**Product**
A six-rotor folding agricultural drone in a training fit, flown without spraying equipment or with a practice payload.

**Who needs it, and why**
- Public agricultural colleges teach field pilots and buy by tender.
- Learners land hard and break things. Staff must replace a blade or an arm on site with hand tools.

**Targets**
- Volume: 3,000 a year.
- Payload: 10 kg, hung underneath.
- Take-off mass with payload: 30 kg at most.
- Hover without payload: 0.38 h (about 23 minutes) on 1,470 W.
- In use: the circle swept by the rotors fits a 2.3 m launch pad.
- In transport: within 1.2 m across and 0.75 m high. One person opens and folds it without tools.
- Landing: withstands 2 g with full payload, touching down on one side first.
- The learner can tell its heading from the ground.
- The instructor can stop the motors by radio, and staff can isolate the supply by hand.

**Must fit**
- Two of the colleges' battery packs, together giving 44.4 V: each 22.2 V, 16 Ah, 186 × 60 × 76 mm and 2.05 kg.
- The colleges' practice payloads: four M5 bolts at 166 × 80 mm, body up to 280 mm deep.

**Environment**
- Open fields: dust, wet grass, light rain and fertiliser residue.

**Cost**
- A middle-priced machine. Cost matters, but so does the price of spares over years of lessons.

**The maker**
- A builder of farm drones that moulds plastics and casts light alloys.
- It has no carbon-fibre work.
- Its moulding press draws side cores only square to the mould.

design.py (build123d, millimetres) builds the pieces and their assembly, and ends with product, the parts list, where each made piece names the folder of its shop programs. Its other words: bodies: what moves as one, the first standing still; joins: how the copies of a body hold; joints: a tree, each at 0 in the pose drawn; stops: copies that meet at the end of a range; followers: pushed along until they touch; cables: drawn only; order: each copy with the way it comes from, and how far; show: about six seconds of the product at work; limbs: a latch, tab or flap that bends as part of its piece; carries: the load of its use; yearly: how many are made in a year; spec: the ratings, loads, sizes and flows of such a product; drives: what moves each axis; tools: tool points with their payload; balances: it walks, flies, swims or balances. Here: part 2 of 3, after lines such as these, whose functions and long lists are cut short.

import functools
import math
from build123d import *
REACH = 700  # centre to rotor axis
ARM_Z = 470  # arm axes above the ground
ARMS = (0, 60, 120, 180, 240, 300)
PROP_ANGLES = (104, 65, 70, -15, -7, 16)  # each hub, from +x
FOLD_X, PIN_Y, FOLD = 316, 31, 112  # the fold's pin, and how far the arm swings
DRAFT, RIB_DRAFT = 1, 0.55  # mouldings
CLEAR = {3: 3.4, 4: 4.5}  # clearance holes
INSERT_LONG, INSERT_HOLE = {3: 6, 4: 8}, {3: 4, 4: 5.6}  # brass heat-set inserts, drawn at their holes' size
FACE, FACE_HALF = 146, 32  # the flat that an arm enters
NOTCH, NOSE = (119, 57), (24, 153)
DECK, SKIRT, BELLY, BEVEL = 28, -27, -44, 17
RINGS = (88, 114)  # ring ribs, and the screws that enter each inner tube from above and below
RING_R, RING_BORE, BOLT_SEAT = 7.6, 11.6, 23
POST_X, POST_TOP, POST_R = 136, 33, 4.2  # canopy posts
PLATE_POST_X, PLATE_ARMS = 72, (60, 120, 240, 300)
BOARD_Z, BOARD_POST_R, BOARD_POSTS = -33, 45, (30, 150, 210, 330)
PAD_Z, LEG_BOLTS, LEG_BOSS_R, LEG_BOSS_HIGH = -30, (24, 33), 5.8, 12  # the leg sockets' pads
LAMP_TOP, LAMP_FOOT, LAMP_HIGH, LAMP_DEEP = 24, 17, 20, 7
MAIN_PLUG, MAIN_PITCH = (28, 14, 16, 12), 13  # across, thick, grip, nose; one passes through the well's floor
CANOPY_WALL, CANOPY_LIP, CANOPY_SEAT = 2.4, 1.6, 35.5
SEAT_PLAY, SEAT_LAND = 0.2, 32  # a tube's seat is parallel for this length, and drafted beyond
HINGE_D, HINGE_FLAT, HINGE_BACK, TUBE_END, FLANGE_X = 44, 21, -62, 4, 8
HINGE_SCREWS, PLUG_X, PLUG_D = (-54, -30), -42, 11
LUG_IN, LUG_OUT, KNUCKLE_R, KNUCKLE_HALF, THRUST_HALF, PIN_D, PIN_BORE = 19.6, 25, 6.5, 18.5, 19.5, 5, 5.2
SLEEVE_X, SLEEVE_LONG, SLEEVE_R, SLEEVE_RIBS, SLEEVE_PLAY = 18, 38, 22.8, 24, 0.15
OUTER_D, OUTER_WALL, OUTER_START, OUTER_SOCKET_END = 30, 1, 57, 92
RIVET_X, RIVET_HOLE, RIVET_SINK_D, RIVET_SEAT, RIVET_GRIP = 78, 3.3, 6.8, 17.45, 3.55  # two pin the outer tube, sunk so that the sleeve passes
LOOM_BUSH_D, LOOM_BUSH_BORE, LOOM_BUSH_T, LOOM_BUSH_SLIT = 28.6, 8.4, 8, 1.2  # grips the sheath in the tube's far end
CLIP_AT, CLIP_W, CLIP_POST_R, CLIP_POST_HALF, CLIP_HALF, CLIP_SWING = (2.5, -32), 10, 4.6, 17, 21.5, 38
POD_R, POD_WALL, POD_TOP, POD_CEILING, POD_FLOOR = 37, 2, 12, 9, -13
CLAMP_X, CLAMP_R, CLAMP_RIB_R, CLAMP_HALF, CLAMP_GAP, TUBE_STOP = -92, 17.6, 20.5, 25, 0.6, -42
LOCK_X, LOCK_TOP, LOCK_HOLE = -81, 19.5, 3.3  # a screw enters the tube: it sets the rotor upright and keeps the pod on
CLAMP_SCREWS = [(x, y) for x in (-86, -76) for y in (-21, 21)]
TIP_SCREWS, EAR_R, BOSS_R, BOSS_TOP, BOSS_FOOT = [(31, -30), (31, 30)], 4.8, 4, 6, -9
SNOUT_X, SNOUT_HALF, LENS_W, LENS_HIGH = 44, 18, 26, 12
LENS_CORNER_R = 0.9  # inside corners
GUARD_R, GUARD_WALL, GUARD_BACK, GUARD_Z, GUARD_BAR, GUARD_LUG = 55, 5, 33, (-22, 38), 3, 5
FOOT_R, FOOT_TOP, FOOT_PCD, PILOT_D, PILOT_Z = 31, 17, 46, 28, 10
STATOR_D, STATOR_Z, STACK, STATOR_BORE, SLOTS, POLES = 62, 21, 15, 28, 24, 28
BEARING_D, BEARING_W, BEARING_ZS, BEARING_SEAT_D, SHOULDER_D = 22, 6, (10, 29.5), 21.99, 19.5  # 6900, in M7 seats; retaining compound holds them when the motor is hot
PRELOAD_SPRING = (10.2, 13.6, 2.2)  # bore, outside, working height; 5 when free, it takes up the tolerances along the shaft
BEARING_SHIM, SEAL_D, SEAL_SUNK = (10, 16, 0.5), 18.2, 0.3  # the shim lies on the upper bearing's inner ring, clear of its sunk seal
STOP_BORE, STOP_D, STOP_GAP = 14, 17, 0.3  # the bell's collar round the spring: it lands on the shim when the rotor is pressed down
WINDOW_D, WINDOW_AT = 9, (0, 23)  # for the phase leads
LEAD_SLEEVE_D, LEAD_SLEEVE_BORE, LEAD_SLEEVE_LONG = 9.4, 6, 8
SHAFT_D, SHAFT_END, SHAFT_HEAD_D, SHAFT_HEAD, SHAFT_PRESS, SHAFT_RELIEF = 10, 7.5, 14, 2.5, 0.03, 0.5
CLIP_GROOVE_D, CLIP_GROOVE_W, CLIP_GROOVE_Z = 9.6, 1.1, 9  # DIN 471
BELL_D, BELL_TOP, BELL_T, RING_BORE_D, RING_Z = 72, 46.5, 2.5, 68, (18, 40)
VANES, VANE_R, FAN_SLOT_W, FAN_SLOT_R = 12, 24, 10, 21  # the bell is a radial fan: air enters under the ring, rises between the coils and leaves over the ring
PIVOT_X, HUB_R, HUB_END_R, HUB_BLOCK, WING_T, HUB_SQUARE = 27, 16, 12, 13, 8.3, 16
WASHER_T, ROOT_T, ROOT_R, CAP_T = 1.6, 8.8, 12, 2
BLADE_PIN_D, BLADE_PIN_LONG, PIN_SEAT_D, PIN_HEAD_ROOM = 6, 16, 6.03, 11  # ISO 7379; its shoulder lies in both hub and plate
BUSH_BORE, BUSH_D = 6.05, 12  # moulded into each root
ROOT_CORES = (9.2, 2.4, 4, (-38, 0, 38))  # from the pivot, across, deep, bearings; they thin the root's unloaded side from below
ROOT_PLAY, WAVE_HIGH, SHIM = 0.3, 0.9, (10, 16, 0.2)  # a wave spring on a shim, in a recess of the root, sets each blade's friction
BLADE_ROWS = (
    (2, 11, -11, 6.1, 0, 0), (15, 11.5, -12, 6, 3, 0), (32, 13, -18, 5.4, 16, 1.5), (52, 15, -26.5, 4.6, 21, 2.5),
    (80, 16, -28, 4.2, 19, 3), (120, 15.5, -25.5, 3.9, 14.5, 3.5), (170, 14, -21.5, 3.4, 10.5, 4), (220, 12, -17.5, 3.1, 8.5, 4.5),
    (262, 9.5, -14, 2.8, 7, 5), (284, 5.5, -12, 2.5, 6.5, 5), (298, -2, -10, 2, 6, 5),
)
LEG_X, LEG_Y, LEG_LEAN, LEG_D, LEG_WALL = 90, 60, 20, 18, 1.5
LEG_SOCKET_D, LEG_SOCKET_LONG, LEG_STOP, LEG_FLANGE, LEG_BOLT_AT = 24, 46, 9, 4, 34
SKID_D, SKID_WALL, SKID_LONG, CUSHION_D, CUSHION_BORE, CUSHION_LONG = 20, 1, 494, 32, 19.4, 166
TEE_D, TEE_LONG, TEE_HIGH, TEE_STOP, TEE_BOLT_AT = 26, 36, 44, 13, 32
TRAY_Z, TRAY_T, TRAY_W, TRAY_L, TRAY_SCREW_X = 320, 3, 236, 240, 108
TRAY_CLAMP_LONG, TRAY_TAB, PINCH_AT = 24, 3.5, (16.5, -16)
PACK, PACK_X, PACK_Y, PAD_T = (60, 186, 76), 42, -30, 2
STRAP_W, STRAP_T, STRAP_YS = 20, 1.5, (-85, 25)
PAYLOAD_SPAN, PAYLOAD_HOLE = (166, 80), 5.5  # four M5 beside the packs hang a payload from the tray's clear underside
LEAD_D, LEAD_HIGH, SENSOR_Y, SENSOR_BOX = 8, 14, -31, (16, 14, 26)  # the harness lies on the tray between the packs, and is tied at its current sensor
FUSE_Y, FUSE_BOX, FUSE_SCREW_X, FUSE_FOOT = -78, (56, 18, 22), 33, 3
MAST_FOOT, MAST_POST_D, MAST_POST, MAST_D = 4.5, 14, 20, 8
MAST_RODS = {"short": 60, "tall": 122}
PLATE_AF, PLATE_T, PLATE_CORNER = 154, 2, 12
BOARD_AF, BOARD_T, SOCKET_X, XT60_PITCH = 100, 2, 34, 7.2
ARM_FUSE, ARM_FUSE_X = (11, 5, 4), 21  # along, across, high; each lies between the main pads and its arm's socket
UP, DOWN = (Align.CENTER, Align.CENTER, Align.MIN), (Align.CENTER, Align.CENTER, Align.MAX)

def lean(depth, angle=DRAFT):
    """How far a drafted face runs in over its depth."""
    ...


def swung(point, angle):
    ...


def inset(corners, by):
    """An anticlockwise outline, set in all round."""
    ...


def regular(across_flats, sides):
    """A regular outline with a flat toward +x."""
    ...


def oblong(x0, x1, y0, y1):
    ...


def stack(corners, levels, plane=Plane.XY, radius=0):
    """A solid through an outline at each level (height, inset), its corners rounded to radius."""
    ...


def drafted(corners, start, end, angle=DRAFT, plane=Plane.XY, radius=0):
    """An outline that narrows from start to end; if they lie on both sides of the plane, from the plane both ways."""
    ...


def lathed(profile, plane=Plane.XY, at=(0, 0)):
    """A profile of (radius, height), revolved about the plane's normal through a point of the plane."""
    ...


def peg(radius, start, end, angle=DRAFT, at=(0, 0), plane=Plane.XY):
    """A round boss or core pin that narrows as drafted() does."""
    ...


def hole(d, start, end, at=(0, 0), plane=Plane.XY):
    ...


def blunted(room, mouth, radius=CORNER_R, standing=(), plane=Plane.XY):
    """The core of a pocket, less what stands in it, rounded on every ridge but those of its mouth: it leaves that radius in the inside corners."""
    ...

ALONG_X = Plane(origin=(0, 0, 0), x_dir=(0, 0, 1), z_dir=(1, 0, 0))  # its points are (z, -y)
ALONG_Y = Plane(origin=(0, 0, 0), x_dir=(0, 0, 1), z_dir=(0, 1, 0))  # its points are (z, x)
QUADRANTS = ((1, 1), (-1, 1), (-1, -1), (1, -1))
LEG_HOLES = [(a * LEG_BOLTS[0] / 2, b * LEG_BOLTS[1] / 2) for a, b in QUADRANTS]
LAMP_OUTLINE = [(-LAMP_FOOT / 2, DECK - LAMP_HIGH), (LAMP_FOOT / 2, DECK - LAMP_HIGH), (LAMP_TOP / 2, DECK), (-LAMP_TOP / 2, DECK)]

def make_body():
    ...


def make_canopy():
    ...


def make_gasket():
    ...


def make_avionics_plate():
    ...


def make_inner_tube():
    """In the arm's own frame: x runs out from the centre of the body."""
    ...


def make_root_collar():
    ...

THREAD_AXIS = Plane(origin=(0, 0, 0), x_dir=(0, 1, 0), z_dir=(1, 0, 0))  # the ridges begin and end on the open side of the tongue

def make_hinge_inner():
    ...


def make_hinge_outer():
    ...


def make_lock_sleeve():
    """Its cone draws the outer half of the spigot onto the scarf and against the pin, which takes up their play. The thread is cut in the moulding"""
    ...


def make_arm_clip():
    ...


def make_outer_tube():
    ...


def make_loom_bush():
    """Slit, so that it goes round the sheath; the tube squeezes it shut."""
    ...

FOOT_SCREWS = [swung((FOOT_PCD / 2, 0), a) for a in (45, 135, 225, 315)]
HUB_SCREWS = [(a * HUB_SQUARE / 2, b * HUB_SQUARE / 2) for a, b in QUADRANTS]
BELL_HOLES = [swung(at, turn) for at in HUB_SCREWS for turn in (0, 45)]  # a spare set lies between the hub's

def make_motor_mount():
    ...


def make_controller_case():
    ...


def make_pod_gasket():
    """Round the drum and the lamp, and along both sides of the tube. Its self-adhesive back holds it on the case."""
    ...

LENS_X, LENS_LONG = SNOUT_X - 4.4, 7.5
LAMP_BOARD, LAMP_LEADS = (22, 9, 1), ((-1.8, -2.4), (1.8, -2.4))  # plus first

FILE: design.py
def make_lamp_lens():
    """Along z from its flange; y is up."""
    face = oblong(-LENS_W / 2, LENS_W / 2, -LENS_HIGH / 2, LENS_HIGH / 2)
    with BuildPart() as lens:
        add(stack(face, [(0, 0), (LENS_LONG - 1, lean(LENS_LONG - 1, RIB_DRAFT)), (LENS_LONG, 1)], radius=1.5))
        add(drafted(oblong(-LENS_W / 2 - 1.4, LENS_W / 2 + 1.4, -LENS_HIGH / 2 - 1.4, LENS_HIGH / 2 - 1), 0, 1.5, radius=1))
        w, h, t = LAMP_BOARD
        add(drafted(oblong(-w / 2 - 0.1, w / 2 + 0.1, -h / 2 - 0.1, h / 2 + 0.1), 0, t), mode=Mode.SUBTRACT)  # the board's seat
        add(blunted(drafted(oblong(-w / 2 + 0.6, w / 2 - 0.6, -h / 2 + 0.4, h / 2 - 0.4), t, LENS_LONG - 1.8), t, LENS_CORNER_R), mode=Mode.SUBTRACT)
    return lens.part


def make_lamp_board():
    with BuildPart() as board:
        Box(*LAMP_BOARD, align=UP)
    return board.part


def motor_guard_moulding():
    """A cage of bars round the tip of the pod, with a lug under each of the case's ears."""
    (low, high), rail = GUARD_Z, (BOSS_FOOT - GUARD_LUG, BOSS_FOOT)
    with BuildPart() as guard:
        add(hole(2 * GUARD_R, low - 1, high + 1))
        add(hole(2 * (GUARD_R - GUARD_WALL), low - 1, high + 1), mode=Mode.SUBTRACT)
        add(drafted(oblong(-60, 60, low, high), GUARD_BACK, GUARD_R + 1, plane=Plane.YZ), mode=Mode.INTERSECT)
        spans = [sorted((side * y0, side * y1)) for side in (1, -1) for y0, y1 in ((1.5, 19.5), (22.5, 35.5))]
        windows = [oblong(*span, *row) for span in spans for row in ((low + GUARD_BAR, rail[0] - 0.2), (rail[1] + 0.2, high - GUARD_BAR))]
        add([drafted(window, GUARD_R + 1, GUARD_BACK, plane=Plane.YZ, radius=1.8) for window in windows], mode=Mode.SUBTRACT)
        for x, y in TIP_SCREWS:
            side = math.copysign(1, y)
            with BuildPart() as lug:
                add(drafted(oblong(*sorted((y - side * 3.8, y + side * 7)), rail[0] - 0.15, rail[1] + 0.05), GUARD_R - 7, x - 4, RIB_DRAFT, Plane.YZ))
                add(hole(2 * GUARD_R - GUARD_WALL, low, high), mode=Mode.INTERSECT)
            add(lug.part)
    return guard.part


def make_motor_guard():
    with BuildPart() as guard:
        add(motor_guard_moulding())
        add([hole(CLEAR[3], BOSS_FOOT - GUARD_LUG - 1, BOSS_FOOT + 1, at) for at in TIP_SCREWS], mode=Mode.SUBTRACT)
    return guard.part


BASE_TOP = BEARING_ZS[1] + BEARING_W
STATOR_SEAT_D, STATOR_STEP_D = STATOR_BORE - 0.04, 32  # bonded


def make_motor_base():
    """Foot and bearing tube. The stator sits on the step; a bearing goes in from each end."""
    seat, bore, waist = STATOR_SEAT_D / 2, BEARING_SEAT_D / 2, SHOULDER_D / 2
    outside = [(PILOT_D / 2 - 0.4, PILOT_Z), (PILOT_D / 2, PILOT_Z + 0.4), (PILOT_D / 2, POD_TOP), (FOOT_R, POD_TOP), (FOOT_R, FOOT_TOP - 0.5), (FOOT_R - 0.5, FOOT_TOP),
               (STATOR_STEP_D / 2, FOOT_TOP), (STATOR_STEP_D / 2, STATOR_Z), (seat, STATOR_Z), (seat, BASE_TOP - 0.5), (seat - 0.5, BASE_TOP)]
    inside = [(bore + 0.3, BASE_TOP), (bore, BASE_TOP - 0.3), (bore, BEARING_ZS[1]), (waist, BEARING_ZS[1]), (waist, PILOT_Z + BEARING_W), (bore, PILOT_Z + BEARING_W), (bore, PILOT_Z + 0.3), (bore + 0.3, PILOT_Z)]
    with BuildPart() as base:
        add(lathed(outside + inside))
        add([hole(3, POD_TOP, FOOT_TOP, at) for at in FOOT_SCREWS], mode=Mode.SUBTRACT)  # M3
        add(hole(WINDOW_D, POD_TOP, FOOT_TOP, WINDOW_AT), mode=Mode.SUBTRACT)
    return base.part


def make_lead_sleeve():
    """Seals the phase leads where they leave the pod."""
    with BuildPart() as sleeve:
        with BuildSketch():
            Circle(LEAD_SLEEVE_D / 2)
            Circle(LEAD_SLEEVE_BORE / 2, mode=Mode.SUBTRACT)
        extrude(amount=LEAD_SLEEVE_LONG)
    return sleeve.part


BELL_HUB_R, BELL_UNDER, BELL_SPIGOT_D, BELL_RIM_R = 15.5, STATOR_Z + STACK + 1.7, RING_BORE_D - 0.04, 32
FAN_ROOF = BELL_TOP - BELL_T
SHIM_TOP = BASE_TOP + BEARING_SHIM[2]
STOP_Z, SPRING_SEAT = SHIM_TOP + STOP_GAP, SHIM_TOP + PRELOAD_SPRING[2]


def make_bell():
    """Its hub stands 1.7 over the stator's core and its vanes 1 over the coils. Each vane ends in a post of the spigot that carries the magnet ring."""
    spigot, r, bore, step = BELL_SPIGOT_D / 2, BELL_D / 2, SHAFT_D / 2, RING_Z[1]
    collar = [(bore, SPRING_SEAT), (STOP_BORE / 2, SPRING_SEAT), (STOP_BORE / 2, STOP_Z), (STOP_D / 2, STOP_Z), (STOP_D / 2, BELL_UNDER)]
    underside = [*collar, (BELL_HUB_R, BELL_UNDER), (BELL_HUB_R, FAN_ROOF), (VANE_R, FAN_ROOF), (VANE_R, step), (BELL_RIM_R, step), (BELL_RIM_R, BELL_UNDER)]
    with BuildPart() as bell:
        add(lathed([*underside, (spigot - 0.4, BELL_UNDER), (spigot, BELL_UNDER + 0.4), (spigot, step), (r, step), (r, BELL_TOP - 1), (r - 1, BELL_TOP), (bore + 0.3, BELL_TOP), (bore, BELL_TOP - 0.3)]))
        with BuildSketch(Plane.XY.offset(BELL_UNDER)):
            with PolarLocations((FAN_SLOT_R + r) / 2, VANES):
                SlotCenterToCenter(r - FAN_SLOT_R, FAN_SLOT_W)
        extrude(amount=FAN_ROOF - BELL_UNDER, mode=Mode.SUBTRACT)
        add([hole(3, BELL_UNDER, BELL_TOP, at) for at in BELL_HOLES], mode=Mode.SUBTRACT)  # M3
    return bell.part


def make_shaft():
    """Its head holds the bell down and centres the hub; the circlip under the lower bearing takes the thrust, and the preload spring keeps it seated."""
    r, tight, head, top = SHAFT_D / 2, (SHAFT_D + SHAFT_PRESS) / 2, SHAFT_HEAD_D / 2 - 0.02, BELL_TOP + SHAFT_HEAD
    groove = CLIP_GROOVE_Z
    with BuildPart() as shaft:
        add(lathed([(0, SHAFT_END), (r - 0.4, SHAFT_END), (r, SHAFT_END + 0.4), (r, groove), (CLIP_GROOVE_D / 2, groove), (CLIP_GROOVE_D / 2, groove + CLIP_GROOVE_W), (r, groove + CLIP_GROOVE_W),
                    (r, SHIM_TOP + 0.2), (tight, SHIM_TOP + 0.7), (tight, BELL_TOP), (head, BELL_TOP), (head, top - 0.5), (head - 0.5, top), (0, top)]))
        with Locations((0, 0, BELL_TOP - SHAFT_RELIEF)):
            Torus(CLIP_GROOVE_D / 2 + SHAFT_RELIEF, SHAFT_RELIEF - 0.001, mode=Mode.SUBTRACT)
    return shaft.part


HUB_HIGH = WING_T + WASHER_T + ROOT_T + ROOT_PLAY
RECESS_DEEP = WAVE_HIGH + SHIM[2] - ROOT_PLAY
PIN_HEAD_Z = HUB_HIGH + CAP_T - BLADE_PIN_LONG
PIVOTS = [(PIVOT_X, 0), (-PIVOT_X, 0)]


def hub_outline():
    with BuildSketch() as outline:
        with BuildLine():
            slant = math.degrees(math.asin((HUB_R - HUB_END_R) / PIVOT_X))
            (ax, ay), (bx, by) = swung((0, HUB_R), -slant), swung((0, HUB_END_R), -slant)
            for side in (1, -1):
                ThreePointArc((-ax, side * ay), (0, side * HUB_R), (ax, side * ay))
                ThreePointArc((side * (PIVOT_X + bx), by), (side * (PIVOT_X + HUB_END_R), 0), (side * (PIVOT_X + bx), -by))
            for a, b in QUADRANTS:
                Line((a * ax, b * ay), (a * (PIVOT_X + bx), b * by))
        make_face()
    return outline.sketch


def make_hub():
    with BuildPart() as hub:
        extrude(hub_outline(), amount=HUB_HIGH, dir=(0, 0, 1))
        with Locations((HUB_BLOCK + PIVOT_X / 2, 0, WING_T), (-HUB_BLOCK - PIVOT_X / 2, 0, WING_T)):
            Box(PIVOT_X, 3 * HUB_R, HUB_HIGH, align=UP, mode=Mode.SUBTRACT)
        add([hole(SHAFT_HEAD_D, 0, HUB_HIGH), *(hole(CLEAR[3], 0, HUB_HIGH, at) for at in HUB_SCREWS)], mode=Mode.SUBTRACT)
        add([hole(PIN_SEAT_D, 0, WING_T, at) for at in PIVOTS] + [hole(PIN_HEAD_ROOM, 0, PIN_HEAD_Z, at) for at in PIVOTS], mode=Mode.SUBTRACT)  # the pins come from below
    return hub.part


def make_hub_plate():
    with BuildPart() as plate:
        extrude(hub_outline(), amount=CAP_T, dir=(0, 0, 1))
        add([hole(CLEAR[3], 0, CAP_T, at) for at in HUB_SCREWS] + [hole(BLADE_PIN_D + 0.1, 0, CAP_T, at) for at in PIVOTS], mode=Mode.SUBTRACT)
    return plate.part


def blade_section(span, lead, trail, thick, pitch, rise, hand):
    """A cambered aerofoil, thickest toward its nose; its trailing edge is blunt, and near the root it fills out to an oval."""
    chord, middle, foil = lead - trail, (lead + trail) / 2, min(span / 50, 1)
    points = []
    for k in range(20):
        along, up = math.sin(k * math.pi / 10), math.cos(k * math.pi / 10)
        y = middle + along * chord / 2
        skin = thick / 2 * math.copysign(round(abs(up), 6) ** (1 + 0.55 * foil * min(along, 0)), up) * (1 + 0.3 * foil * along) / (1 + 0.05 * foil)
        points.append(Vector(span, hand * y, rise + y * math.tan(math.radians(pitch)) + 0.035 * foil * chord * up**2 + skin))
    return Wire([Edge.make_spline(points, periodic=True, parameters=list(range(21)))])


def blade(hand):
    """About its pivot; hand 1 turns anticlockwise seen from above."""
    with BuildPart() as part:
        add(Solid.make_loft([blade_section(*row, hand) for row in BLADE_ROWS]))
        add(peg(ROOT_R, -ROOT_T / 2, ROOT_T / 2, 2))
        add([hole(BUSH_D, -ROOT_T, ROOT_T), peg(SHIM[1] / 2 + 0.25, ROOT_T / 2 + 1, ROOT_T / 2 - RECESS_DEEP, 3)], mode=Mode.SUBTRACT)
        out, across, deep, bearings = ROOT_CORES
        add([peg(across / 2, -ROOT_T / 2, deep - ROOT_T / 2, at=swung((out, 0), bearing)) for bearing in bearings], mode=Mode.SUBTRACT)
    return part.part


def make_blade_bush():
    """In the blade's frame. The blade's pull, 2.2 kN at full speed, bears on it at 23 MPa and stresses the eye to 50, half of what moist PA6-GF30 bears."""
    return ring(BUSH_BORE, BUSH_D, -ROOT_T / 2, ROOT_T / 2 - RECESS_DEEP)


def make_blade_anticlockwise():
    return blade(1)


def make_blade_clockwise():
    return blade(-1)


LEVEL = Plane.XY.rotated((0, LEG_LEAN, 0))  # the level plane, seen from a leg whose axis is z
SLANT = math.cos(math.radians(LEG_LEAN))
LEG_SPAN = (ARM_Z + PAD_Z - CUSHION_D / 2) / SLANT  # from the pad to the skid's axis
LEG_LONG = LEG_SPAN - LEG_STOP - TEE_STOP
TRAY_DROP = (ARM_Z + PAD_Z - TRAY_Z) / SLANT
TAB_HOLE = (TRAY_SCREW_X - LEG_X - lean(ARM_Z + PAD_Z - TRAY_Z, LEG_LEAN), 0)


def under_level(depth):
    return stack(oblong(-80, 80, -80, 80), [(-depth, 0), (0, 0)], LEVEL)


def leg_collar(long, full_at):
    """A drafted collar that has the socket's diameter at that depth."""
    return peg(LEG_SOCKET_D / 2 + lean(full_at + 6), 0, -long - 6, plane=Plane.XY.offset(6))


def leg_socket_moulding():
    seat = (LEG_D + SEAT_PLAY) / 2
    with BuildPart() as socket:
        add(drafted(oblong(-18.7, 18.7, -20.7, 20.7), 9, -13, radius=5) & under_level(LEG_FLANGE))
        add(leg_collar(LEG_SOCKET_LONG, LEG_BOLT_AT) & under_level(70))
        bore = [(0, 8), (seat - 1.3, 8), (seat - 1, -LEG_STOP), (seat, -LEG_STOP), (seat, 1 - LEG_SOCKET_LONG), (seat + 0.5, -LEG_SOCKET_LONG), (0, -LEG_SOCKET_LONG)]
        add(lathed(bore), mode=Mode.SUBTRACT)
    return socket.part


def make_leg_socket():
    with BuildPart() as socket:
        add(leg_socket_moulding())
        add([hole(CLEAR[4], -LEG_FLANGE, 0, at, LEVEL) for at in LEG_HOLES] + [hole(4.2, -20, 20, (-LEG_BOLT_AT, 0), ALONG_Y)], mode=Mode.SUBTRACT)
    return socket.part


def make_leg():
    """Its top end lies on z = 0."""
    with BuildPart() as leg:
        with BuildSketch():
            Circle(LEG_D / 2)
            Circle(LEG_D / 2 - LEG_WALL, mode=Mode.SUBTRACT)
        extrude(amount=-LEG_LONG)
        add([hole(4.2, -LEG_D, LEG_D, (LEG_STOP - LEG_BOLT_AT, 0), ALONG_Y), hole(4.2, -LEG_D, LEG_D, (TEE_BOLT_AT - TEE_STOP - LEG_LONG, 0), ALONG_X)], mode=Mode.SUBTRACT)
    return leg.part


def make_skid():
    with BuildPart() as skid:
        with BuildSketch(Plane.XZ):
            Circle(SKID_D / 2)
            Circle(SKID_D / 2 - SKID_WALL, mode=Mode.SUBTRACT)
        extrude(amount=SKID_LONG / 2, both=True)
        add([hole(4.2, -SKID_D, SKID_D, (0, y), ALONG_X) for y in (LEG_Y, -LEG_Y)], mode=Mode.SUBTRACT)
    return skid.part


TEE_PADS = ((0, TEE_D / 2 + 0.6), (TEE_BOLT_AT, LEG_SOCKET_D / 2 + 0.3))  # each bolt's height, and half its grip


def tee_bores():
    """For the skid, and for the leg with its stop."""
    seat, skid, end = (LEG_D + SEAT_PLAY) / 2, (SKID_D + SEAT_PLAY) / 2, TEE_LONG / 2
    return [lathed([(0, -end), (skid + 0.5, -end), (skid, 1 - end), (skid, end - 1), (skid + 0.5, end), (0, end)], ALONG_Y),
            lathed([(0, 0), (seat - 1.4, 0), (seat - 1.1, TEE_STOP), (seat, TEE_STOP), (seat, TEE_HIGH - 1), (seat + 0.5, TEE_HIGH), (0, TEE_HIGH)])]


def make_tee():
    """The skid runs along y, the leg comes down z."""
    end = TEE_LONG / 2
    with BuildPart() as tee:
        add(lathed([(0, -end), (TEE_D / 2 - 0.8, -end), (TEE_D / 2, 0.8 - end), (TEE_D / 2, end - 0.8), (TEE_D / 2 - 0.8, end), (0, end)], ALONG_Y))
        add(lathed([(0, 0), (LEG_SOCKET_D / 2, 0), (LEG_SOCKET_D / 2, TEE_HIGH - 0.8), (LEG_SOCKET_D / 2 - 0.8, TEE_HIGH), (0, TEE_HIGH)]))
        add([peg(5, -half, half, 2, (z, 0), ALONG_X) for z, half in TEE_PADS])
        add(tee_bores(), mode=Mode.SUBTRACT)
        add([hole(4.2, -20, 20, (z, 0), ALONG_X) for z, _ in TEE_PADS], mode=Mode.SUBTRACT)
    return tee.part


def make_cushion():
    with BuildPart() as cushion:
        with BuildSketch(Plane.XZ):
            Circle(CUSHION_D / 2)
            Circle(CUSHION_BORE / 2, mode=Mode.SUBTRACT)
        extrude(amount=CUSHION_LONG / 2, both=True)
    return cushion.part


PINCH_HALF, SLIT, TAB_HALF = 5.6, 2.6, 13


def tray_clamp_moulding():
    """A slit collar under a level tab"""
    with BuildPart() as clamp:
        add(leg_collar(TRAY_CLAMP_LONG, TRAY_CLAMP_LONG))
        add(drafted(oblong(6, PINCH_AT[0] + 4.8, -PINCH_HALF - lean(PINCH_AT[1]), PINCH_HALF + lean(PINCH_AT[1])), 0, -TRAY_CLAMP_LONG, radius=1.5))
        add(under_level(60), mode=Mode.INTERSECT)
        add(drafted(oblong(-32, 2, -TAB_HALF, TAB_HALF), 13, -6, radius=5) & under_level(TRAY_TAB))
        add([hole(LEG_D, -TRAY_CLAMP_LONG, 6), drafted(oblong(0, 30, -SLIT / 2 - 0.2, SLIT / 2 + 0.2), -TRAY_CLAMP_LONG, 0, RIB_DRAFT)], mode=Mode.SUBTRACT)
    return clamp.part


def make_tray_clamp():
    with BuildPart() as clamp:
        add(tray_clamp_moulding())
        add([hole(CLEAR[4], -TRAY_TAB, 0, TAB_HOLE, LEVEL), hole(CLEAR[3], -10, 10, PINCH_AT[::-1], ALONG_Y)], mode=Mode.SUBTRACT)
    return clamp.part


TRAY_CORNER = 15
TRAY_HOLES = [(a * TRAY_SCREW_X, b * LEG_Y) for a, b in QUADRANTS]
FUSE_HOLES = [(0, FUSE_Y + side * FUSE_SCREW_X) for side in (1, -1)]
PAYLOAD_HOLES = [(a * PAYLOAD_SPAN[0] / 2, b * PAYLOAD_SPAN[1] / 2) for a, b in QUADRANTS]
# centre, length along y, width
TRAY_SLOTS = [((a * PACK_X + b * (PACK[0] / 2 + 1), y), STRAP_W + 2, 4) for a, b in QUADRANTS for y in STRAP_YS]
TRAY_SLOTS += [((side * (SENSOR_BOX[0] / 2 + 2), SENSOR_Y), 8, 4) for side in (1, -1)]
TRAY_SLOTS += [((x, y), 38, 14) for x in (-54, -30, 30, 54) for y in (-81, -27, 27, 81)]
TRAY_SLOTS += [((side * 98, y), long, 14) for side in (1, -1) for y, long in ((-92, 32), (0, 84), (92, 32))]


def make_tray():
    with BuildPart() as tray:
        with BuildSketch():
            RectangleRounded(TRAY_W, TRAY_L, TRAY_CORNER)
            with Locations(*TRAY_HOLES):
                Circle(CLEAR[4] / 2, mode=Mode.SUBTRACT)
            with Locations(*FUSE_HOLES):
                Circle(1.5, mode=Mode.SUBTRACT)  # M3
            with Locations(*PAYLOAD_HOLES):
                Circle(PAYLOAD_HOLE / 2, mode=Mode.SUBTRACT)
            for at, long, wide in TRAY_SLOTS:
                with Locations(at):
                    SlotOverall(long, wide, rotation=90, mode=Mode.SUBTRACT)
        extrude(amount=TRAY_T)
    return tray.part


PAD_SIZE, PAD_CORNER = (50, 170), 6


def make_pack_pad():
    with BuildPart() as pad:
        with BuildSketch():
            RectangleRounded(*PAD_SIZE, PAD_CORNER)
        extrude(amount=PAD_T)
    return pad.part


MAST_SEAT = 7  # height of the rod's end in its foot


def make_mast_foot():
    """It sits over the plug on the hinge, under the hinge's two top screws."""
    half = (HINGE_SCREWS[1] - HINGE_SCREWS[0]) / 2
    with BuildPart() as foot:
        add(drafted(oblong(-half - 5, half + 5, -8, 8), 0, MAST_FOOT, radius=4))
        add(peg(MAST_POST_D / 2, MAST_FOOT - 1, MAST_FOOT + MAST_POST, 2))
        add([peg(PLUG_D / 2 + 0.15, 0, 1.2), peg(MAST_D / 2, 1, MAST_SEAT - 2, 2), peg(MAST_D / 2 + 0.19, MAST_FOOT + MAST_POST, MAST_SEAT, RIB_DRAFT)], mode=Mode.SUBTRACT)
        add([hole(CLEAR[3], 0, MAST_FOOT, (x, 0)) for x in (half, -half)], mode=Mode.SUBTRACT)
    return foot.part


def make_mast_rod(kind):
    with BuildPart() as rod:
        Cylinder(MAST_D / 2, MAST_RODS[kind], align=UP)
    return rod.part


BOARD_HOLES = [swung((BOARD_POST_R, 0), bearing) for bearing in BOARD_POSTS]
MAIN_PADS, MAIN_HOLE, AUX_AT = ((0, MAIN_PITCH / 2), (0, -MAIN_PITCH / 2)), 7, (0, 44)  # plus first


def make_distribution_board():
    with BuildPart() as board:
        with BuildSketch():
            Polygon(*regular(BOARD_AF, 6), align=None)
            with Locations(*BOARD_HOLES):
                Circle(1.6, mode=Mode.SUBTRACT)
            with Locations(*MAIN_PADS):
                Circle(MAIN_HOLE / 2, mode=Mode.SUBTRACT)
            with Locations(*[swung((SOCKET_X, side * XT60_PITCH / 2), bearing) for bearing in ARMS for side in (1, -1)]):
                Circle(2.25, mode=Mode.SUBTRACT)
        extrude(amount=BOARD_T)
    return board.part


# Bought parts


def socket_screw(d, long, button=False):
    """ISO 4762, or ISO 7380 with a button head."""
    tip = [(0, -long), (0.39 * d, -long), (d / 2, 0.12 * d - long), (d / 2, 0)]
    wide, high, key = ({3: (5.7, 1.65, 2), 4: (7.6, 2.2, 2.5)} if button else {3: (5.5, 3, 2.5), 4: (7, 4, 3)})[d]
    crown = [(wide / 2, 0.15 * high), (0.455 * wide, 0.4 * high), (0.36 * wide, 0.75 * high), (0.23 * wide, high)] if button else [(wide / 2, 0.9 * high), (0.45 * wide, high)]
    with BuildPart() as screw:
        add(lathed([*tip, (wide / 2, 0), *crown, (0, high)]))
        add(stack(regular(key, 6), [(0.4 * high, 0), (high, 0)]), mode=Mode.SUBTRACT)
    return screw.part


def lock_nut(d):
    """ISO 10511; M5 is the taller ISO 7040, whose thread reaches past the blade pin's neck."""
    flats, body, high = {3: (5.5, 2.4, 4), 4: (7, 3.2, 5), 5: (8, 4.7, 6.2)}[d]
    with BuildPart() as nut:
        with BuildSketch():
            RegularPolygon(flats / 2, 6, major_radius=False)
        extrude(amount=body)
        add(lathed([(0, body), (0.47 * flats, body), (0.4 * flats, high), (0, high)]))
        add(hole(d, 0, high), mode=Mode.SUBTRACT)
    return nut.part


def ring(inside, outside, start, end):
    return lathed(oblong(inside / 2, outside / 2, start, end))


def make_bearing_outer_ring():
    """With the balls and both seals."""
    half = [(6.95, SEAL_SUNK), (SEAL_D / 2, SEAL_SUNK), (SEAL_D / 2, 0), (BEARING_D / 2, 0)]
    return lathed(half + [(r, BEARING_W - z) for r, z in reversed(half)])


SHOULDER_ENDS = {PIN_D: (4, 0.7, 0.7, 8), BLADE_PIN_D: (5, 0.8, 2.4, 9.5)}  # thread, pitch, neck, length


def shoulder_screw(d, long):
    """z = 0 is the shoulder's end."""
    thread, pitch, neck, end = SHOULDER_ENDS[d]
    r, core, head, high = thread / 2, thread / 2 - 0.7 * pitch, d / 2 + 2, d / 2 + 1.5
    with BuildPart() as screw:
        add(lathed([(0, -end), (r - 0.4, -end), (r, 0.4 - end), (r, -neck), (core, 0.3 - neck), (core, 0), (d / 2, 0), (d / 2, long),
                    (head, long), (head, long + high - 0.4), (head - 0.4, long + high), (0, long + high)]))
        add(stack(regular(d / 2, 6), [(long + 2, 0), (long + high, 0)]), mode=Mode.SUBTRACT)
    return screw.part


def make_rivet():
    """A countersunk blind rivet as set, with the stub of its mandrel; z = 0 is the edge of its countersink."""
    back = -RIVET_GRIP
    return lathed([(0, 0.25), (3.35, 0.15), (3.35, 0), (1.6, -1), (1.6, back), (2.1, back - 0.4), (2.3, back - 1.3), (1.7, back - 3.2), (1.5, back - 4.4), (0, back - 4.4)])


def make_wave_spring():
    """Three waves, at their working height."""
    sheet, turns = 0.2, [math.radians(10 * k) for k in range(36)]
    wave = (WAVE_HIGH - sheet) / 2
    rims = [Edge.make_spline([(d / 2 * math.cos(a), d / 2 * math.sin(a), wave + wave * math.cos(3 * a)) for a in turns], periodic=True) for d in (12.8, 15.6)]
    with BuildPart() as spring:
        extrude(Face.make_surface_from_curves(*rims), amount=sheet, dir=(0, 0, 1))
    return spring.part


def make_circlip():
    inner = CLIP_GROOVE_D / 2
    with BuildPart() as clip:
        with BuildSketch():
            with Locations((0, 0.36)):
                Circle(inner + 1.44)
            with Locations((0, -0.6 * inner)):
                Rectangle(8.4, inner + 3.3, align=(Align.CENTER, Align.MAX))
            Circle(inner + 3.3, mode=Mode.INTERSECT)
            Circle(inner, mode=Mode.SUBTRACT)
            Rectangle(2.4, 12, align=(Align.CENTER, Align.MAX), mode=Mode.SUBTRACT)
            with Locations((-2.7, -6), (2.7, -6)):
                Circle(0.75, mode=Mode.SUBTRACT)
        extrude(amount=1)
    return clip.part


WINDING = 3  # how far the coils stand beyond the stack


def make_stator():
    r = STATOR_D / 2
    tooth = stack([(17, -1.3), (r - 1.6, -1.3), (r - 1.3, -3.1), (r - 0.15, -3.1), (r - 0.15, 3.1), (r - 1.3, 3.1), (r - 1.6, 1.3), (17, 1.3)], [(0, 0), (STACK, 0)])
    coil = stack([(19.5, -2.3), (r - 2, -3.4), (r - 2, 3.4), (19.5, 2.3)], [(-WINDING, 1), (-1, 0), (STACK + 1, 0), (STACK + WINDING, 1)])
    pole = tooth.fuse(coil)
    with BuildPart() as stator:
        add(ring(STATOR_BORE, 36, 0, STACK))
        with PolarLocations(0, SLOTS):
            add(pole)
    return stator.part


def make_magnet_ring():
    with BuildPart() as rotor:
        add(ring(RING_BORE_D, BELL_D, *RING_Z))
        with BuildSketch(Plane.XY.offset(STATOR_Z)):
            with PolarLocations(STATOR_D / 2 + 2, POLES):
                Rectangle(3, 5.8)
        extrude(amount=STACK)
    return rotor.part


CONTROLLER, PHASE_PLUG, PHASE_PITCH, PHASE_AT = (48, 40, 9), (20, 8, 8, 7), 6.2, (2, -10)
PHASE_SEAT = Plane((*PHASE_AT, CONTROLLER[2] + PHASE_PLUG[1] / 2), x_dir=(0, 0, 1), z_dir=(-1, 0, 0)).location  # the motor's plug lies on the controller


def make_speed_controller():
    long, wide, high = CONTROLLER
    across, thick, grip, nose = PHASE_PLUG
    with BuildPart() as unit:
        add(stack(oblong(-long / 2, long / 2, -wide / 2, wide / 2), [(0, 0), (high, 0)], radius=4))
        add([hole(8, -16, 6, (high + 3, -y), ALONG_X) for y in (5.5, 14)])  # bus capacitors
        add(PHASE_SEAT * Pos(0, 0, grip) * xt_male(across, thick, 3, nose))
    return unit.part


def plug_outline(long, wide):
    """The keyed section of a plug: two corners are cut off, on the minus side of a two-pole one."""
    x, y, cut = wide / 2, long / 2, wide * 0.3
    return [(-x, -y), (x, -y), (x, y - cut), (x - cut, y), (cut - x, y), (-x, y - cut)]


XT60, BALANCE_PLUG = (16, 8.2, 8, 7.5), (19.8, 5.7, 1, 6.5)  # across, thick, grip, nose


def xt_female(long, wide, grip, nose):
    with BuildPart() as female:
        add([stack(plug_outline(long, wide), [(0, 0), (grip, 0)]), stack(plug_outline(long, wide), [(grip, 1), (grip + nose - 0.5, 1), (grip + nose, 1.4)])])
    return female.part


def xt_male(long, wide, grip, nose):
    """Its shroud's mouth lies on z = 0."""
    with BuildPart() as male:
        add(stack(plug_outline(long, wide), [(0, 0), (grip + nose, 0)]))
        add(stack(plug_outline(long, wide), [(0, 1.02), (nose, 1.02)]), mode=Mode.SUBTRACT)  # grips the female's nose
    return male.part


def make_arm_fuse():
    """A ceramic body between two caps, which are soldered to the board at z = 0."""
    long, wide, high = ARM_FUSE
    with BuildPart() as fuse:
        with Locations((0, 0, 0.3)):
            Box(long, wide - 0.6, high - 0.6, align=UP)
        with Locations((1.5 - long / 2, 0, 0), (long / 2 - 1.5, 0, 0)):
            Box(3, wide, high, align=UP)
    return fuse.part


FLIGHT_CONTROLLER, POWER_MODULE, RECEIVER, SATELLITE_RECEIVER = (72, 47, 21), (53, 34, 14), (46, 30, 12), (40, 28, 12)


def avionics_box(long, wide, high):
    """A case with a row of sockets sunk into each end."""
    with BuildPart() as case:
        Box(long, wide, high, align=UP)
        chamfer(case.edges().filter_by(Axis.Z) + case.edges().group_by(Axis.Z)[-1], 1.5)
        with Locations((-long / 2, 0, high / 2), (long / 2, 0, high / 2)):
            Box(2, wide - 9, high - 7, mode=Mode.SUBTRACT)
    return case.part


def make_status_lamp():
    """In the body's frame: it fills the notch in the rear wall, and its lens stands out."""
    with BuildPart() as lamp:
        add(stack(LAMP_OUTLINE, [(NOSE[1] - LAMP_DEEP + 0.5, 0), (NOSE[1] + 1.5, 0)], Plane.XZ) & stack(oblong(-20, 20, -170, -140), [(0, 0), (DECK - 2, 0)]))
        add(stack(LAMP_OUTLINE, [(NOSE[1] - LAMP_DEEP + 0.5, 0), (NOSE[1] - 0.2, 0)], Plane.XZ))
        add(stack(LAMP_OUTLINE, [(NOSE[1] + 1, 3), (NOSE[1] + 4, 4)], Plane.XZ))
    return lamp.part


HEAD_SEAT, HEAD_BORE = 8, MAST_D + 0.1  # where a rod is bonded into its head


def make_compass_head():
    return lathed([(HEAD_BORE / 2, 0), (7, 0), (9, 4), (23, 7), (25, 10), (25, 14), (22, 18), (12, 20), (0, 20), (0, HEAD_SEAT), (HEAD_BORE / 2, HEAD_SEAT)])


def make_antenna_head():
    return lathed([(HEAD_BORE / 2, 0), (6, 0), (7, 4), (20, 5), (20, 10), (18, 34), (15, 38), (0, 39), (0, HEAD_SEAT), (HEAD_BORE / 2, HEAD_SEAT)])


def make_skid_plug():
    r, bore = SKID_D / 2, SKID_D / 2 - SKID_WALL
    with BuildPart() as plug:
        Cylinder(r, 3, align=UP)
        fillet(plug.edges().group_by(Axis.Z)[-1], 1.2)
        add(ring(13.2, 15.6, -11, 0))
        add([ring(15, 2 * bore + 0.3, z - 0.45, z + 0.45) for z in (-2.4, -4.8, -7.2, -9.6)])  # the ribs bend in the tube
    return plug.part


PACK_EDGE = 4


def make_pack():
    """Six pouch cells in a sleeve; the leads leave the sunk cap at the rear."""
    wide, long, high = PACK
    with BuildPart() as pack:
        Box(wide, long, high, align=UP)
        fillet(pack.edges().filter_by(Axis.Y), PACK_EDGE)
        for end in (1, -1):
            with BuildSketch(Plane.XZ.offset(end * long / 2)):
                with Locations((0, high / 2)):
                    RectangleRounded(wide - 14, high - 26, 8)
            extrude(amount=-end * 3, mode=Mode.SUBTRACT)
    return pack.part

def make_strap():
    """Round one pack and under the tray; z = 0 is the tray's underside."""
    top = TRAY_T + PAD_T + PACK[2]
    with BuildPart() as strap:
        with BuildSketch(Plane.XZ):
            for grow, mode in ((STRAP_T, Mode.ADD), (0, Mode.SUBTRACT)):
                with Locations((0, top / 2)):
                    RectangleRounded(PACK[0] + 2 * grow, top + 2 * grow, 1 + grow, mode=mode)
            with Locations((0, top + 1.5 * STRAP_T)):
                Rectangle(PACK[0] - 10, STRAP_T)  # the hooked end
        extrude(amount=STRAP_W / 2, both=True)
    return strap.part


def make_current_sensor():
    """It stands on z = 0, and the plus lead passes through it along y."""
    with BuildPart() as sensor:
        Box(*SENSOR_BOX, align=UP)
        add(hole(LEAD_D + 2, -SENSOR_BOX[1], SENSOR_BOX[1], (LEAD_HIGH, 0), ALONG_Y), mode=Mode.SUBTRACT)
    return sensor.part


def make_harness_tie():
    """Through the tray, and round the current sensor and the minus lead that lies on it; z = 0 is the tray's underside."""
    half, top = SENSOR_BOX[0] / 2, TRAY_T + SENSOR_BOX[2]
    loop = [(-half, 0), (half, 0), (half, top), (2.2, top + LEAD_D), (-2.2, top + LEAD_D), (-half, top)]
    with BuildPart() as tie:
        with BuildSketch(Plane.XZ):
            Polygon(*inset(loop, -1.2), align=None)
            Polygon(*loop, align=None, mode=Mode.SUBTRACT)
        extrude(amount=1.8, both=True)
        with Locations((0, 0, top + LEAD_D + 1)):
            Box(6.4, 6.2, 4.6, align=UP)
    return tie.part


def make_fuse_holder():
    """Its foot lies on z = 0; the cover snaps off, and a lead is bolted on at each end."""
    long, wide, high = FUSE_BOX
    with BuildPart() as holder:
        add(stack(oblong(-FUSE_SCREW_X - 5, FUSE_SCREW_X + 5, -wide / 2, wide / 2), [(0, 0), (FUSE_FOOT, 0)], radius=4))
        add(drafted(oblong(-long / 2, long / 2, -wide / 2, wide / 2), FUSE_FOOT, high, radius=2))
        add([hole(CLEAR[3], 0, FUSE_FOOT, (side * FUSE_SCREW_X, 0)) for side in (1, -1)], mode=Mode.SUBTRACT)
    return holder.part


# Where everything stands


def facing(at, way, x_dir=None):
    """A place whose z points that way."""
    return Plane(at, x_dir=x_dir, z_dir=way).location


def point(place, *at):
    return tuple(round(v, 3) for v in (place * Pos(*at)).position)


def heading(place, *way):
    return tuple(round(v, 5) for v in (place * Pos(*way)).position - place.position)


FLIP = Rot(180, 0, 0)
CENTRE = Pos(0, 0, ARM_Z)
ARM = [CENTRE * Rot(0, 0, bearing) for bearing in ARMS]
HINGE = [arm * Pos(FOLD_X, 0, 0) for arm in ARM]
POD = [arm * Pos(REACH, 0, 0) for arm in ARM]
HUB = [pod * Pos(0, 0, BELL_TOP) * Rot(0, 0, angle - bearing) for pod, angle, bearing in zip(POD, PROP_ANGLES, ARMS)]
PIVOT = [hub * Rot(0, 0, end) * Pos(PIVOT_X, 0, WING_T) for hub in HUB for end in (0, 180)]
BLADE = [pivot * Pos(0, 0, WASHER_T + ROOT_T / 2) for pivot in PIVOT]
LENS = [pod * facing((LENS_X, 0, -CLAMP_GAP - LENS_HIGH / 2), (1, 0, 0), (0, 1, 0)) for pod in POD]
LEG = [Pos(a * LEG_X, b * LEG_Y, ARM_Z + PAD_Z) * Rot(0, 0, 90 - 90 * a) * Rot(0, -LEG_LEAN, 0) for a, b in QUADRANTS]  # front right, front left, rear left, rear right
TEE = [leg * Pos(0, 0, -LEG_SPAN) for leg in LEG]
TRAY_CLAMP = [leg * Pos(0, 0, -TRAY_DROP) for leg in LEG]
SKID = [tee * Pos(0, -LEG_Y * a, 0) for tee, a in zip(TEE, (1, -1))]
SKID_ENDS = [(skid, end * side) for end in (1, -1) for skid, side in zip(SKID, (1, -1))]  # the front ends first
MASTED = (0, 3)  # the side arms carry the masts
MAST = [HINGE[k] * Pos(PLUG_X, 0, HINGE_FLAT) for k in MASTED]
MAST_HEAD = [mast * Pos(0, 0, MAST_SEAT + rod - HEAD_SEAT) for mast, rod in zip(MAST, MAST_RODS.values())]
BOARD = CENTRE * Pos(0, 0, BOARD_Z)
OUTLET = [arm * Pos(SOCKET_X, 0, BOARD_Z + BOARD_T) for arm in ARM]
ARM_FUSE_AT = [arm * Pos(ARM_FUSE_X, 0, BOARD_Z + BOARD_T) for arm in ARM]
PLATE_TOP = CENTRE * Pos(0, 0, DECK + PLATE_T)
POWER_MODULE_AT, RECEIVER_AT, SATELLITE_RECEIVER_AT = (PLATE_TOP * Pos(*at) for at in ((0, 43), (25, -41), (-25, -41)))
MAIN_INLET = BOARD * Pos(0, 0, -2 * MAIN_PLUG[2] - MAIN_PLUG[3]) * Rot(0, 0, 180)  # the back of the plug that hangs under the board, its keyed side at the minus pad
PHASE = [pod * Pos(0, 0, POD_FLOOR) * PHASE_SEAT for pod in POD]
PACKS = [Pos(side * PACK_X, PACK_Y, TRAY_Z + TRAY_T + PAD_T) for side in (-1, 1)]
PACK_PLUG = [facing((-8, -190, 322), (0.9, -0.3, -0.3), (-0.316, 0, -0.949)), facing((84, -192, 302), (0.8, -0.3, -0.52), (0.545, 0, 0.838))]
BALANCE = [pack * facing((21, -PACK[1] / 2 - 12, 12), (0, 0, -1), (0, 1, 0)) for pack in PACKS]
FUSE, SENSOR = Pos(0, FUSE_Y, TRAY_Z + TRAY_T) * Rot(0, 0, 90), Pos(0, SENSOR_Y, TRAY_Z + TRAY_T)
PIN_LONG = 2 * LUG_OUT
SIDES = ((0, 1, 0), (0, -1, 0))
COLOURS = ("", "Green ", "Red ", "", "", "")  # the two front arms show the heading

PLACES = {
    "Post insert": [arm * Pos(POST_X, 0, POST_TOP) for arm in ARM],
    "Canopy screw": [arm * Pos(POST_X, 0, CANOPY_SEAT) for arm in ARM],
    "Plate insert": [CENTRE * Pos(*swung((PLATE_POST_X, 0, DECK), bearing)) for bearing in PLATE_ARMS],
    "Plate screw": [PLATE_TOP * Pos(*swung((PLATE_POST_X, 0, 0), bearing)) for bearing in PLATE_ARMS],
    "Board insert": [BOARD * Pos(*at) for at in BOARD_HOLES],
    "Board screw": [BOARD * Pos(*at, BOARD_T) for at in BOARD_HOLES],
    "Root bolt": [arm * facing((x, 0, way * BOLT_SEAT), (0, 0, way)) for arm in ARM for x in RINGS for way in (1, -1)],
    "Hinge side screw": [hinge * facing((x, way[1] * HINGE_D / 2, 0), way) for hinge in HINGE for x in HINGE_SCREWS for way in SIDES],
    "Hinge lower screw": [hinge * Pos(x, 0, -HINGE_FLAT) * FLIP for hinge in HINGE for x in HINGE_SCREWS],
    "Hinge upper screw": [hinge * Pos(x, 0, HINGE_FLAT) for k, hinge in enumerate(HINGE) if k not in MASTED for x in HINGE_SCREWS],
    "Mast screw": [HINGE[k] * Pos(x, 0, HINGE_FLAT + MAST_FOOT) for k in MASTED for x in HINGE_SCREWS],
    "Fold pin": [hinge * Pos(0, PIN_Y, -LUG_OUT) for hinge in HINGE],
    "Fold nut": [hinge * Pos(0, PIN_Y, -LUG_OUT) * FLIP for hinge in HINGE],
    "Tube rivet": [hinge * facing((RIVET_X, way[1] * RIVET_SEAT, 0), way) for hinge in HINGE for way in SIDES],
    "Clip bolt": [hinge * Pos(*CLIP_AT, CLIP_HALF) for hinge in HINGE],
    "Clip nut": [hinge * Pos(*CLIP_AT, -CLIP_HALF) * FLIP for hinge in HINGE],
    "Clamp screw": [pod * Pos(*at, BOSS_TOP) for pod in POD for at in CLAMP_SCREWS],
    "Lock screw": [pod * Pos(LOCK_X, 0, LOCK_TOP) for pod in POD],
    "Guard screw": [pod * Pos(*at, BOSS_TOP) for pod in POD for at in TIP_SCREWS],
    "Guard nut": [pod * Pos(*at, BOSS_FOOT - GUARD_LUG) * FLIP for pod in POD for at in TIP_SCREWS],
    "Motor screw": [pod * Pos(*at, POD_CEILING) * FLIP for pod in POD for at in FOOT_SCREWS],
    "Bearing": [pod * Pos(0, 0, z) for pod in POD for z in BEARING_ZS],
    "Hub screw": [hub * Pos(*at, HUB_HIGH + CAP_T) for hub in HUB for at in HUB_SCREWS],
    "Blade pin": [pivot * Pos(0, 0, HUB_HIGH + CAP_T - WING_T) * FLIP for pivot in PIVOT],
    "Blade nut": [pivot * Pos(0, 0, HUB_HIGH + CAP_T - WING_T) for pivot in PIVOT],
    "Blade washer": PIVOT,
    "Blade bush": BLADE,
    "Blade shim": [root * Pos(0, 0, ROOT_T / 2 - RECESS_DEEP) for root in BLADE],
    "Blade spring": [pivot * Pos(0, 0, HUB_HIGH - WING_T - WAVE_HIGH) for pivot in PIVOT],
    "Leg insert": [leg * LEVEL.location * Pos(*at) * FLIP for leg in LEG for at in LEG_HOLES],
    "Leg socket screw": [leg * LEVEL.location * Pos(*at, -LEG_FLANGE) * FLIP for leg in LEG for at in LEG_HOLES],
    "Leg bolt": [leg * facing((0, LEG_SOCKET_D / 2, -LEG_BOLT_AT), SIDES[0]) for leg in LEG],
    "Leg nut": [leg * facing((0, -LEG_SOCKET_D / 2, -LEG_BOLT_AT), SIDES[1]) for leg in LEG],
    "Skid bolt": [tee * facing((TEE_PADS[0][1], 0, 0), (1, 0, 0)) for tee in TEE],
    "Skid nut": [tee * facing((-TEE_PADS[0][1], 0, 0), (-1, 0, 0)) for tee in TEE],
    "Tee bolt": [tee * facing((TEE_PADS[1][1], 0, TEE_BOLT_AT), (1, 0, 0)) for tee in TEE],
    "Tee nut": [tee * facing((-TEE_PADS[1][1], 0, TEE_BOLT_AT), (-1, 0, 0)) for tee in TEE],
    "Pinch screw": [clamp * facing((PINCH_AT[0], PINCH_HALF, PINCH_AT[1]), SIDES[0]) for clamp in TRAY_CLAMP],
    "Pinch nut": [clamp * facing((PINCH_AT[0], -PINCH_HALF, PINCH_AT[1]), SIDES[1]) for clamp in TRAY_CLAMP],
    "Tray screw": [Pos(*at, TRAY_Z - TRAY_TAB) * FLIP for at in TRAY_HOLES],
    "Tray nut": [Pos(*at, TRAY_Z + TRAY_T) for at in TRAY_HOLES],
    "Fuse screw": [Pos(*at, TRAY_Z + TRAY_T + FUSE_FOOT) for at in FUSE_HOLES],
    "Strap": [Pos(side * PACK_X, y, TRAY_Z) for side in (-1, 1) for y in STRAP_YS],
    "Cushion": [skid * Pos(0, end * (SKID_LONG - CUSHION_LONG) / 2, 0) for skid, end in SKID_ENDS],
    "Skid plug": [skid * facing((0, end * SKID_LONG / 2, 0), (0, end, 0)) for skid, end in SKID_ENDS],
}
# thread, length, button head; every screw that has no lock nut is set with medium threadlocker
SCREWS = {
    "Canopy screw": (3, 8, True), "Plate screw": (3, 8, True), "Board screw": (3, 8, False), "Root bolt": (4, 10, False),
    "Hinge side screw": (3, 8, True), "Hinge lower screw": (3, 8, True), "Hinge upper screw": (3, 8, True), "Mast screw": (3, 12, True),
    "Clip bolt": (3, 50, False), "Clamp screw": (3, 12, False), "Guard screw": (3, 25, False), "Motor screw": (3, 8, False), "Hub screw": (3, 30, False),
    "Leg socket screw": (4, 12, False), "Leg bolt": (4, 30, False), "Skid bolt": (4, 35, False), "Tee bolt": (4, 30, False), "Pinch screw": (3, 16, False), "Tray screw": (4, 14, False),
    "Fuse screw": (3, 6, True), "Lock screw": (3, 6, True),
}
NUTS = {"Blade nut": 5, "Fold nut": 4, "Clip nut": 3, "Guard nut": 3, "Leg nut": 4, "Skid nut": 4, "Tee nut": 4, "Pinch nut": 3, "Tray nut": 4}
INSERTS = {"Post insert": 3, "Plate insert": 3, "Board insert": 3, "Leg insert": 4}


def fasteners(name):
    if name in SCREWS:
        return placed(socket_screw(*SCREWS[name]), PLACES[name])
    if name in NUTS:
        return placed(lock_nut(NUTS[name]), PLACES[name])
    return placed(ring(INSERTS[name], INSERT_HOLE[INSERTS[name]], -INSERT_LONG[INSERTS[name]], 0), PLACES[name])


def placed(piece, places, offset=Pos()):
    return [place * offset * piece for place in places]


def coloured(places, colour):
    return [place for place, c in zip(places, COLOURS) if c == colour]


if __name__ == "__main__":
    inner_tube, outer_tube, leg, cushion = make_inner_tube(), make_outer_tube(), make_leg(), make_cushion()
    leg_top, tube_start, plug_mouth = Pos(0, 0, -LEG_STOP), Pos(OUTER_START, 0, 0), Pos(0, 0, MAIN_PLUG[2])
    assembly = Compound(children=[
        CENTRE * make_body(),  # Body-1
        CENTRE * make_canopy(),  # Canopy-1
        CENTRE * Pos(0, 0, DECK) * make_gasket(),  # Gasket-1
        CENTRE * Pos(0, 0, DECK) * make_avionics_plate(),  # Avionics plate-1
        BOARD * make_distribution_board(),  # Distribution board-1
        MAIN_INLET * plug_mouth * xt_male(*MAIN_PLUG),  # Main socket-1
        MAIN_INLET * xt_female(*MAIN_PLUG),  # Main plug-1
        CENTRE * make_status_lamp(),  # Status lamp-1
        PLATE_TOP * avionics_box(*FLIGHT_CONTROLLER),  # Flight controller-1
        POWER_MODULE_AT * avionics_box(*POWER_MODULE),  # Power module-1
        RECEIVER_AT * avionics_box(*RECEIVER),  # Receiver-1
        SATELLITE_RECEIVER_AT * avionics_box(*SATELLITE_RECEIVER),  # Satellite receiver-1
        *placed(xt_female(*XT60), OUTLET),  # Arm socket
        *placed(xt_male(*XT60), OUTLET, Pos(0, 0, XT60[2])),  # Arm plug
        *placed(make_arm_fuse(), ARM_FUSE_AT),  # Arm fuse
        *placed(inner_tube, coloured(ARM, "")),  # Inner tube
        *placed(inner_tube, coloured(ARM, "Green ")),  # Green inner tube
        *placed(inner_tube, coloured(ARM, "Red ")),  # Red inner tube
        *placed(make_root_collar(), ARM, ALONG_X.offset(FACE).location),  # Root collar
        *placed(make_hinge_inner(), HINGE),  # Inner hinge half
        *placed(make_hinge_outer(), HINGE),  # Outer hinge half
        *placed(make_lock_sleeve(), HINGE, THREAD_AXIS.offset(SLEEVE_X).location),  # Lock sleeve
        *placed(make_arm_clip(), HINGE, Pos(*CLIP_AT)),  # Arm clip
        *placed(shoulder_screw(PIN_D, PIN_LONG), PLACES["Fold pin"]),  # Fold pin
        *placed(outer_tube, coloured(HINGE, ""), tube_start),  # Outer tube
        *placed(outer_tube, coloured(HINGE, "Green "), tube_start),  # Green outer tube
        *placed(outer_tube, coloured(HINGE, "Red "), tube_start),  # Red outer tube
        *placed(make_rivet(), PLACES["Tube rivet"]),  # Tube rivet
        *placed(make_loom_bush(), POD, ALONG_X.offset(TUBE_STOP - LOOM_BUSH_T).location),  # Loom bush
        *placed(make_motor_mount(), POD),  # Motor mount
        *placed(make_controller_case(), POD),  # Controller case
        *placed(make_pod_gasket(), POD, Pos(0, 0, -CLAMP_GAP)),  # Pod gasket
        *placed(make_speed_controller(), POD, Pos(0, 0, POD_FLOOR)),  # Speed controller
        *placed(xt_female(*PHASE_PLUG), PHASE),  # Phase plug
        *placed(make_lamp_lens(), LENS),  # Lamp lens
        *placed(make_lamp_board(), LENS),  # Lamp board
        *placed(make_motor_guard(), POD),  # Motor guard
        *placed(make_motor_base(), POD),  # Motor base
        *placed(make_lead_sleeve(), POD, Pos(*WINDOW_AT, FOOT_TOP - LEAD_SLEEVE_LONG)),  # Lead sleeve
        *placed(make_stator(), POD, Pos(0, 0, STATOR_Z)),  # Stator
        *placed(make_magnet_ring(), POD),  # Magnet ring
        *placed(make_bearing_outer_ring(), PLACES["Bearing"]),  # Bearing outer ring
        *placed(ring(SHAFT_D, 13.8, 0, BEARING_W), PLACES["Bearing"]),  # Bearing inner ring
        *placed(make_shaft(), POD),  # Shaft
        *placed(make_circlip(), POD, Pos(0, 0, PILOT_Z - 1)),  # Circlip
        *placed(ring(*BEARING_SHIM[:2], BASE_TOP, SHIM_TOP), POD),  # Bearing shim
        *placed(ring(*PRELOAD_SPRING[:2], SHIM_TOP, SPRING_SEAT), POD),  # Preload spring
        *placed(make_bell(), HUB, Pos(0, 0, -BELL_TOP)),  # Bell
        *placed(make_hub(), HUB),  # Hub
        *placed(make_hub_plate(), HUB, Pos(0, 0, HUB_HIGH)),  # Hub plate
        *placed(make_blade_clockwise(), [place for n, place in enumerate(BLADE) if n % 4 < 2]),  # Clockwise blade
        *placed(make_blade_anticlockwise(), [place for n, place in enumerate(BLADE) if n % 4 >= 2]),  # Anticlockwise blade
        *placed(make_blade_bush(), PLACES["Blade bush"]),  # Blade bush
        *placed(ring(6.4, 12, 0, WASHER_T), PLACES["Blade washer"]),  # Blade washer
        *placed(ring(*SHIM[:2], 0, SHIM[2]), PLACES["Blade shim"]),  # Blade shim
        *placed(make_wave_spring(), PLACES["Blade spring"]),  # Blade spring
        *placed(shoulder_screw(BLADE_PIN_D, BLADE_PIN_LONG), PLACES["Blade pin"]),  # Blade pin
        *placed(make_leg_socket(), LEG),  # Leg socket
        LEG[0] * leg_top * leg,  # Green leg-1
        LEG[1] * leg_top * leg,  # Red leg-1
        *placed(leg, LEG[2:], leg_top),  # Leg
        *placed(make_tee(), TEE),  # Tee
        *placed(make_skid(), SKID),  # Skid
        *placed(cushion, PLACES["Cushion"][:2]),  # Red cushion
        *placed(cushion, PLACES["Cushion"][2:]),  # Cushion
        *placed(make_skid_plug(), PLACES["Skid plug"]),  # Skid plug
        *placed(make_tray_clamp(), TRAY_CLAMP),  # Tray clamp
        Pos(0, 0, TRAY_Z) * make_tray(),  # Tray-1
        *placed(make_pack_pad(), PACKS, Pos(0, 0, -PAD_T)),  # Pack pad
        *placed(make_pack(), PACKS),  # Battery pack
        *placed(make_strap(), PLACES["Strap"]),  # Strap
        FUSE * make_fuse_holder(),  # Main fuse-1
        SENSOR * make_current_sensor(),  # Current sensor-1
        SENSOR * Pos(0, 0, -TRAY_T) * make_harness_tie(),  # Harness tie-1
        *placed(xt_female(*MAIN_PLUG), PACK_PLUG),  # Pack plug
        *placed(xt_male(*MAIN_PLUG), PACK_PLUG, plug_mouth),  # Harness plug
        *placed(xt_female(*BALANCE_PLUG), BALANCE),  # Balance plug
        *placed(make_mast_foot(), MAST),  # Mast foot
        MAST[0] * Pos(0, 0, MAST_SEAT) * make_mast_rod("short"),  # Short mast-1
        MAST[1] * Pos(0, 0, MAST_SEAT) * make_mast_rod("tall"),  # Tall mast-1
        MAST_HEAD[0] * make_compass_head(),  # Compass head-1
        MAST_HEAD[1] * make_antenna_head(),  # Antenna head-1
        *fasteners("Canopy screw"),  # Canopy screw
        *fasteners("Plate screw"),  # Plate screw
        *fasteners("Board screw"),  # Board screw
        *fasteners("Root bolt"),  # Root bolt
        *fasteners("Hinge side screw"),  # Hinge side screw
        *fasteners("Hinge lower screw"),  # Hinge lower screw
        *fasteners("Hinge upper screw"),  # Hinge upper screw
        *fasteners("Mast screw"),  # Mast screw
        *fasteners("Clip bolt"),  # Clip bolt
        *fasteners("Clamp screw"),  # Clamp screw
        *fasteners("Guard screw"),  # Guard screw
        *fasteners("Motor screw"),  # Motor screw
        *fasteners("Hub screw"),  # Hub screw
        *fasteners("Leg socket screw"),  # Leg socket screw
        *fasteners("Leg bolt"),  # Leg bolt
        *fasteners("Skid bolt"),  # Skid bolt
        *fasteners("Tee bolt"),  # Tee bolt
        *fasteners("Pinch screw"),  # Pinch screw
        *fasteners("Tray screw"),  # Tray screw
        *fasteners("Fuse screw"),  # Fuse screw
        *fasteners("Lock screw"),  # Lock screw
        *fasteners("Blade nut"),  # Blade nut
        *fasteners("Fold nut"),  # Fold nut
        *fasteners("Clip nut"),  # Clip nut
        *fasteners("Guard nut"),  # Guard nut
        *fasteners("Leg nut"),  # Leg nut
        *fasteners("Skid nut"),  # Skid nut
        *fasteners("Tee nut"),  # Tee nut
        *fasteners("Pinch nut"),  # Pinch nut
        *fasteners("Tray nut"),  # Tray nut
        *fasteners("Post insert"),  # Post insert
        *fasteners("Plate insert"),  # Plate insert
        *fasteners("Board insert"),  # Board insert
        *fasteners("Leg insert"),  # Leg insert
    ])


# The product

SIX = range(6)


def copies(name, k=None, each=1):
    """All copies of a fastener, or those of arm or leg k."""
    numbers = range(len(PLACES[name])) if k is None else range(k * each, (k + 1) * each)
    return [f"{name}-{n + 1}" for n in numbers]


def tube_of(kind, k):
    return f"{COLOURS[k]}{kind} tube".capitalize() + f"-{COLOURS[:k + 1].count(COLOURS[k])}"


def blade_of(k, end):
    return f"{'Anticlockwise' if k % 2 else 'Clockwise'} blade-{k // 2 * 2 + end + 1}"


def of(k, *names):
    return [f"{name}-{k + 1}" for name in names]


def made(folder, material, finish):
    return {"folder": folder, "material": material, "finish": finish}


def unit(name, material, finish, grams, **more):
    return {"bought": name, "material": material, "finish": finish, "grams": grams, **more}


NYLON, ALLOY, CASTING = "PA6-GF30", "aluminium 6061-T6", "aluminium A380"
BLACK, PAINTED = "#202124 plastic", "#1c1d20 paint"
ANODISED, RED, GREEN = (f"{colour} anodised aluminium" for colour in ("#1c1d20", "#e63c2e", "#12a58c"))
MOTOR = "frameless outrunner motor 6215, 180 KV, 24 slots, 28 poles, 50 V, 25 A, 80 A peak"
MAIN_CONNECTOR = "two-pole anti-spark connector with 10 mm bullets, 180 A, 400 A for 10 s"
PIN_THREADS = {d: [{"male": True, "d": thread, "pitch": pitch, "from": [0, 0, -neck], "to": [0, 0, -end]}] for d, (thread, pitch, neck, end) in SHOULDER_ENDS.items()}
LEGS = ("Green leg-1", "Red leg-1", "Leg-1", "Leg-2")
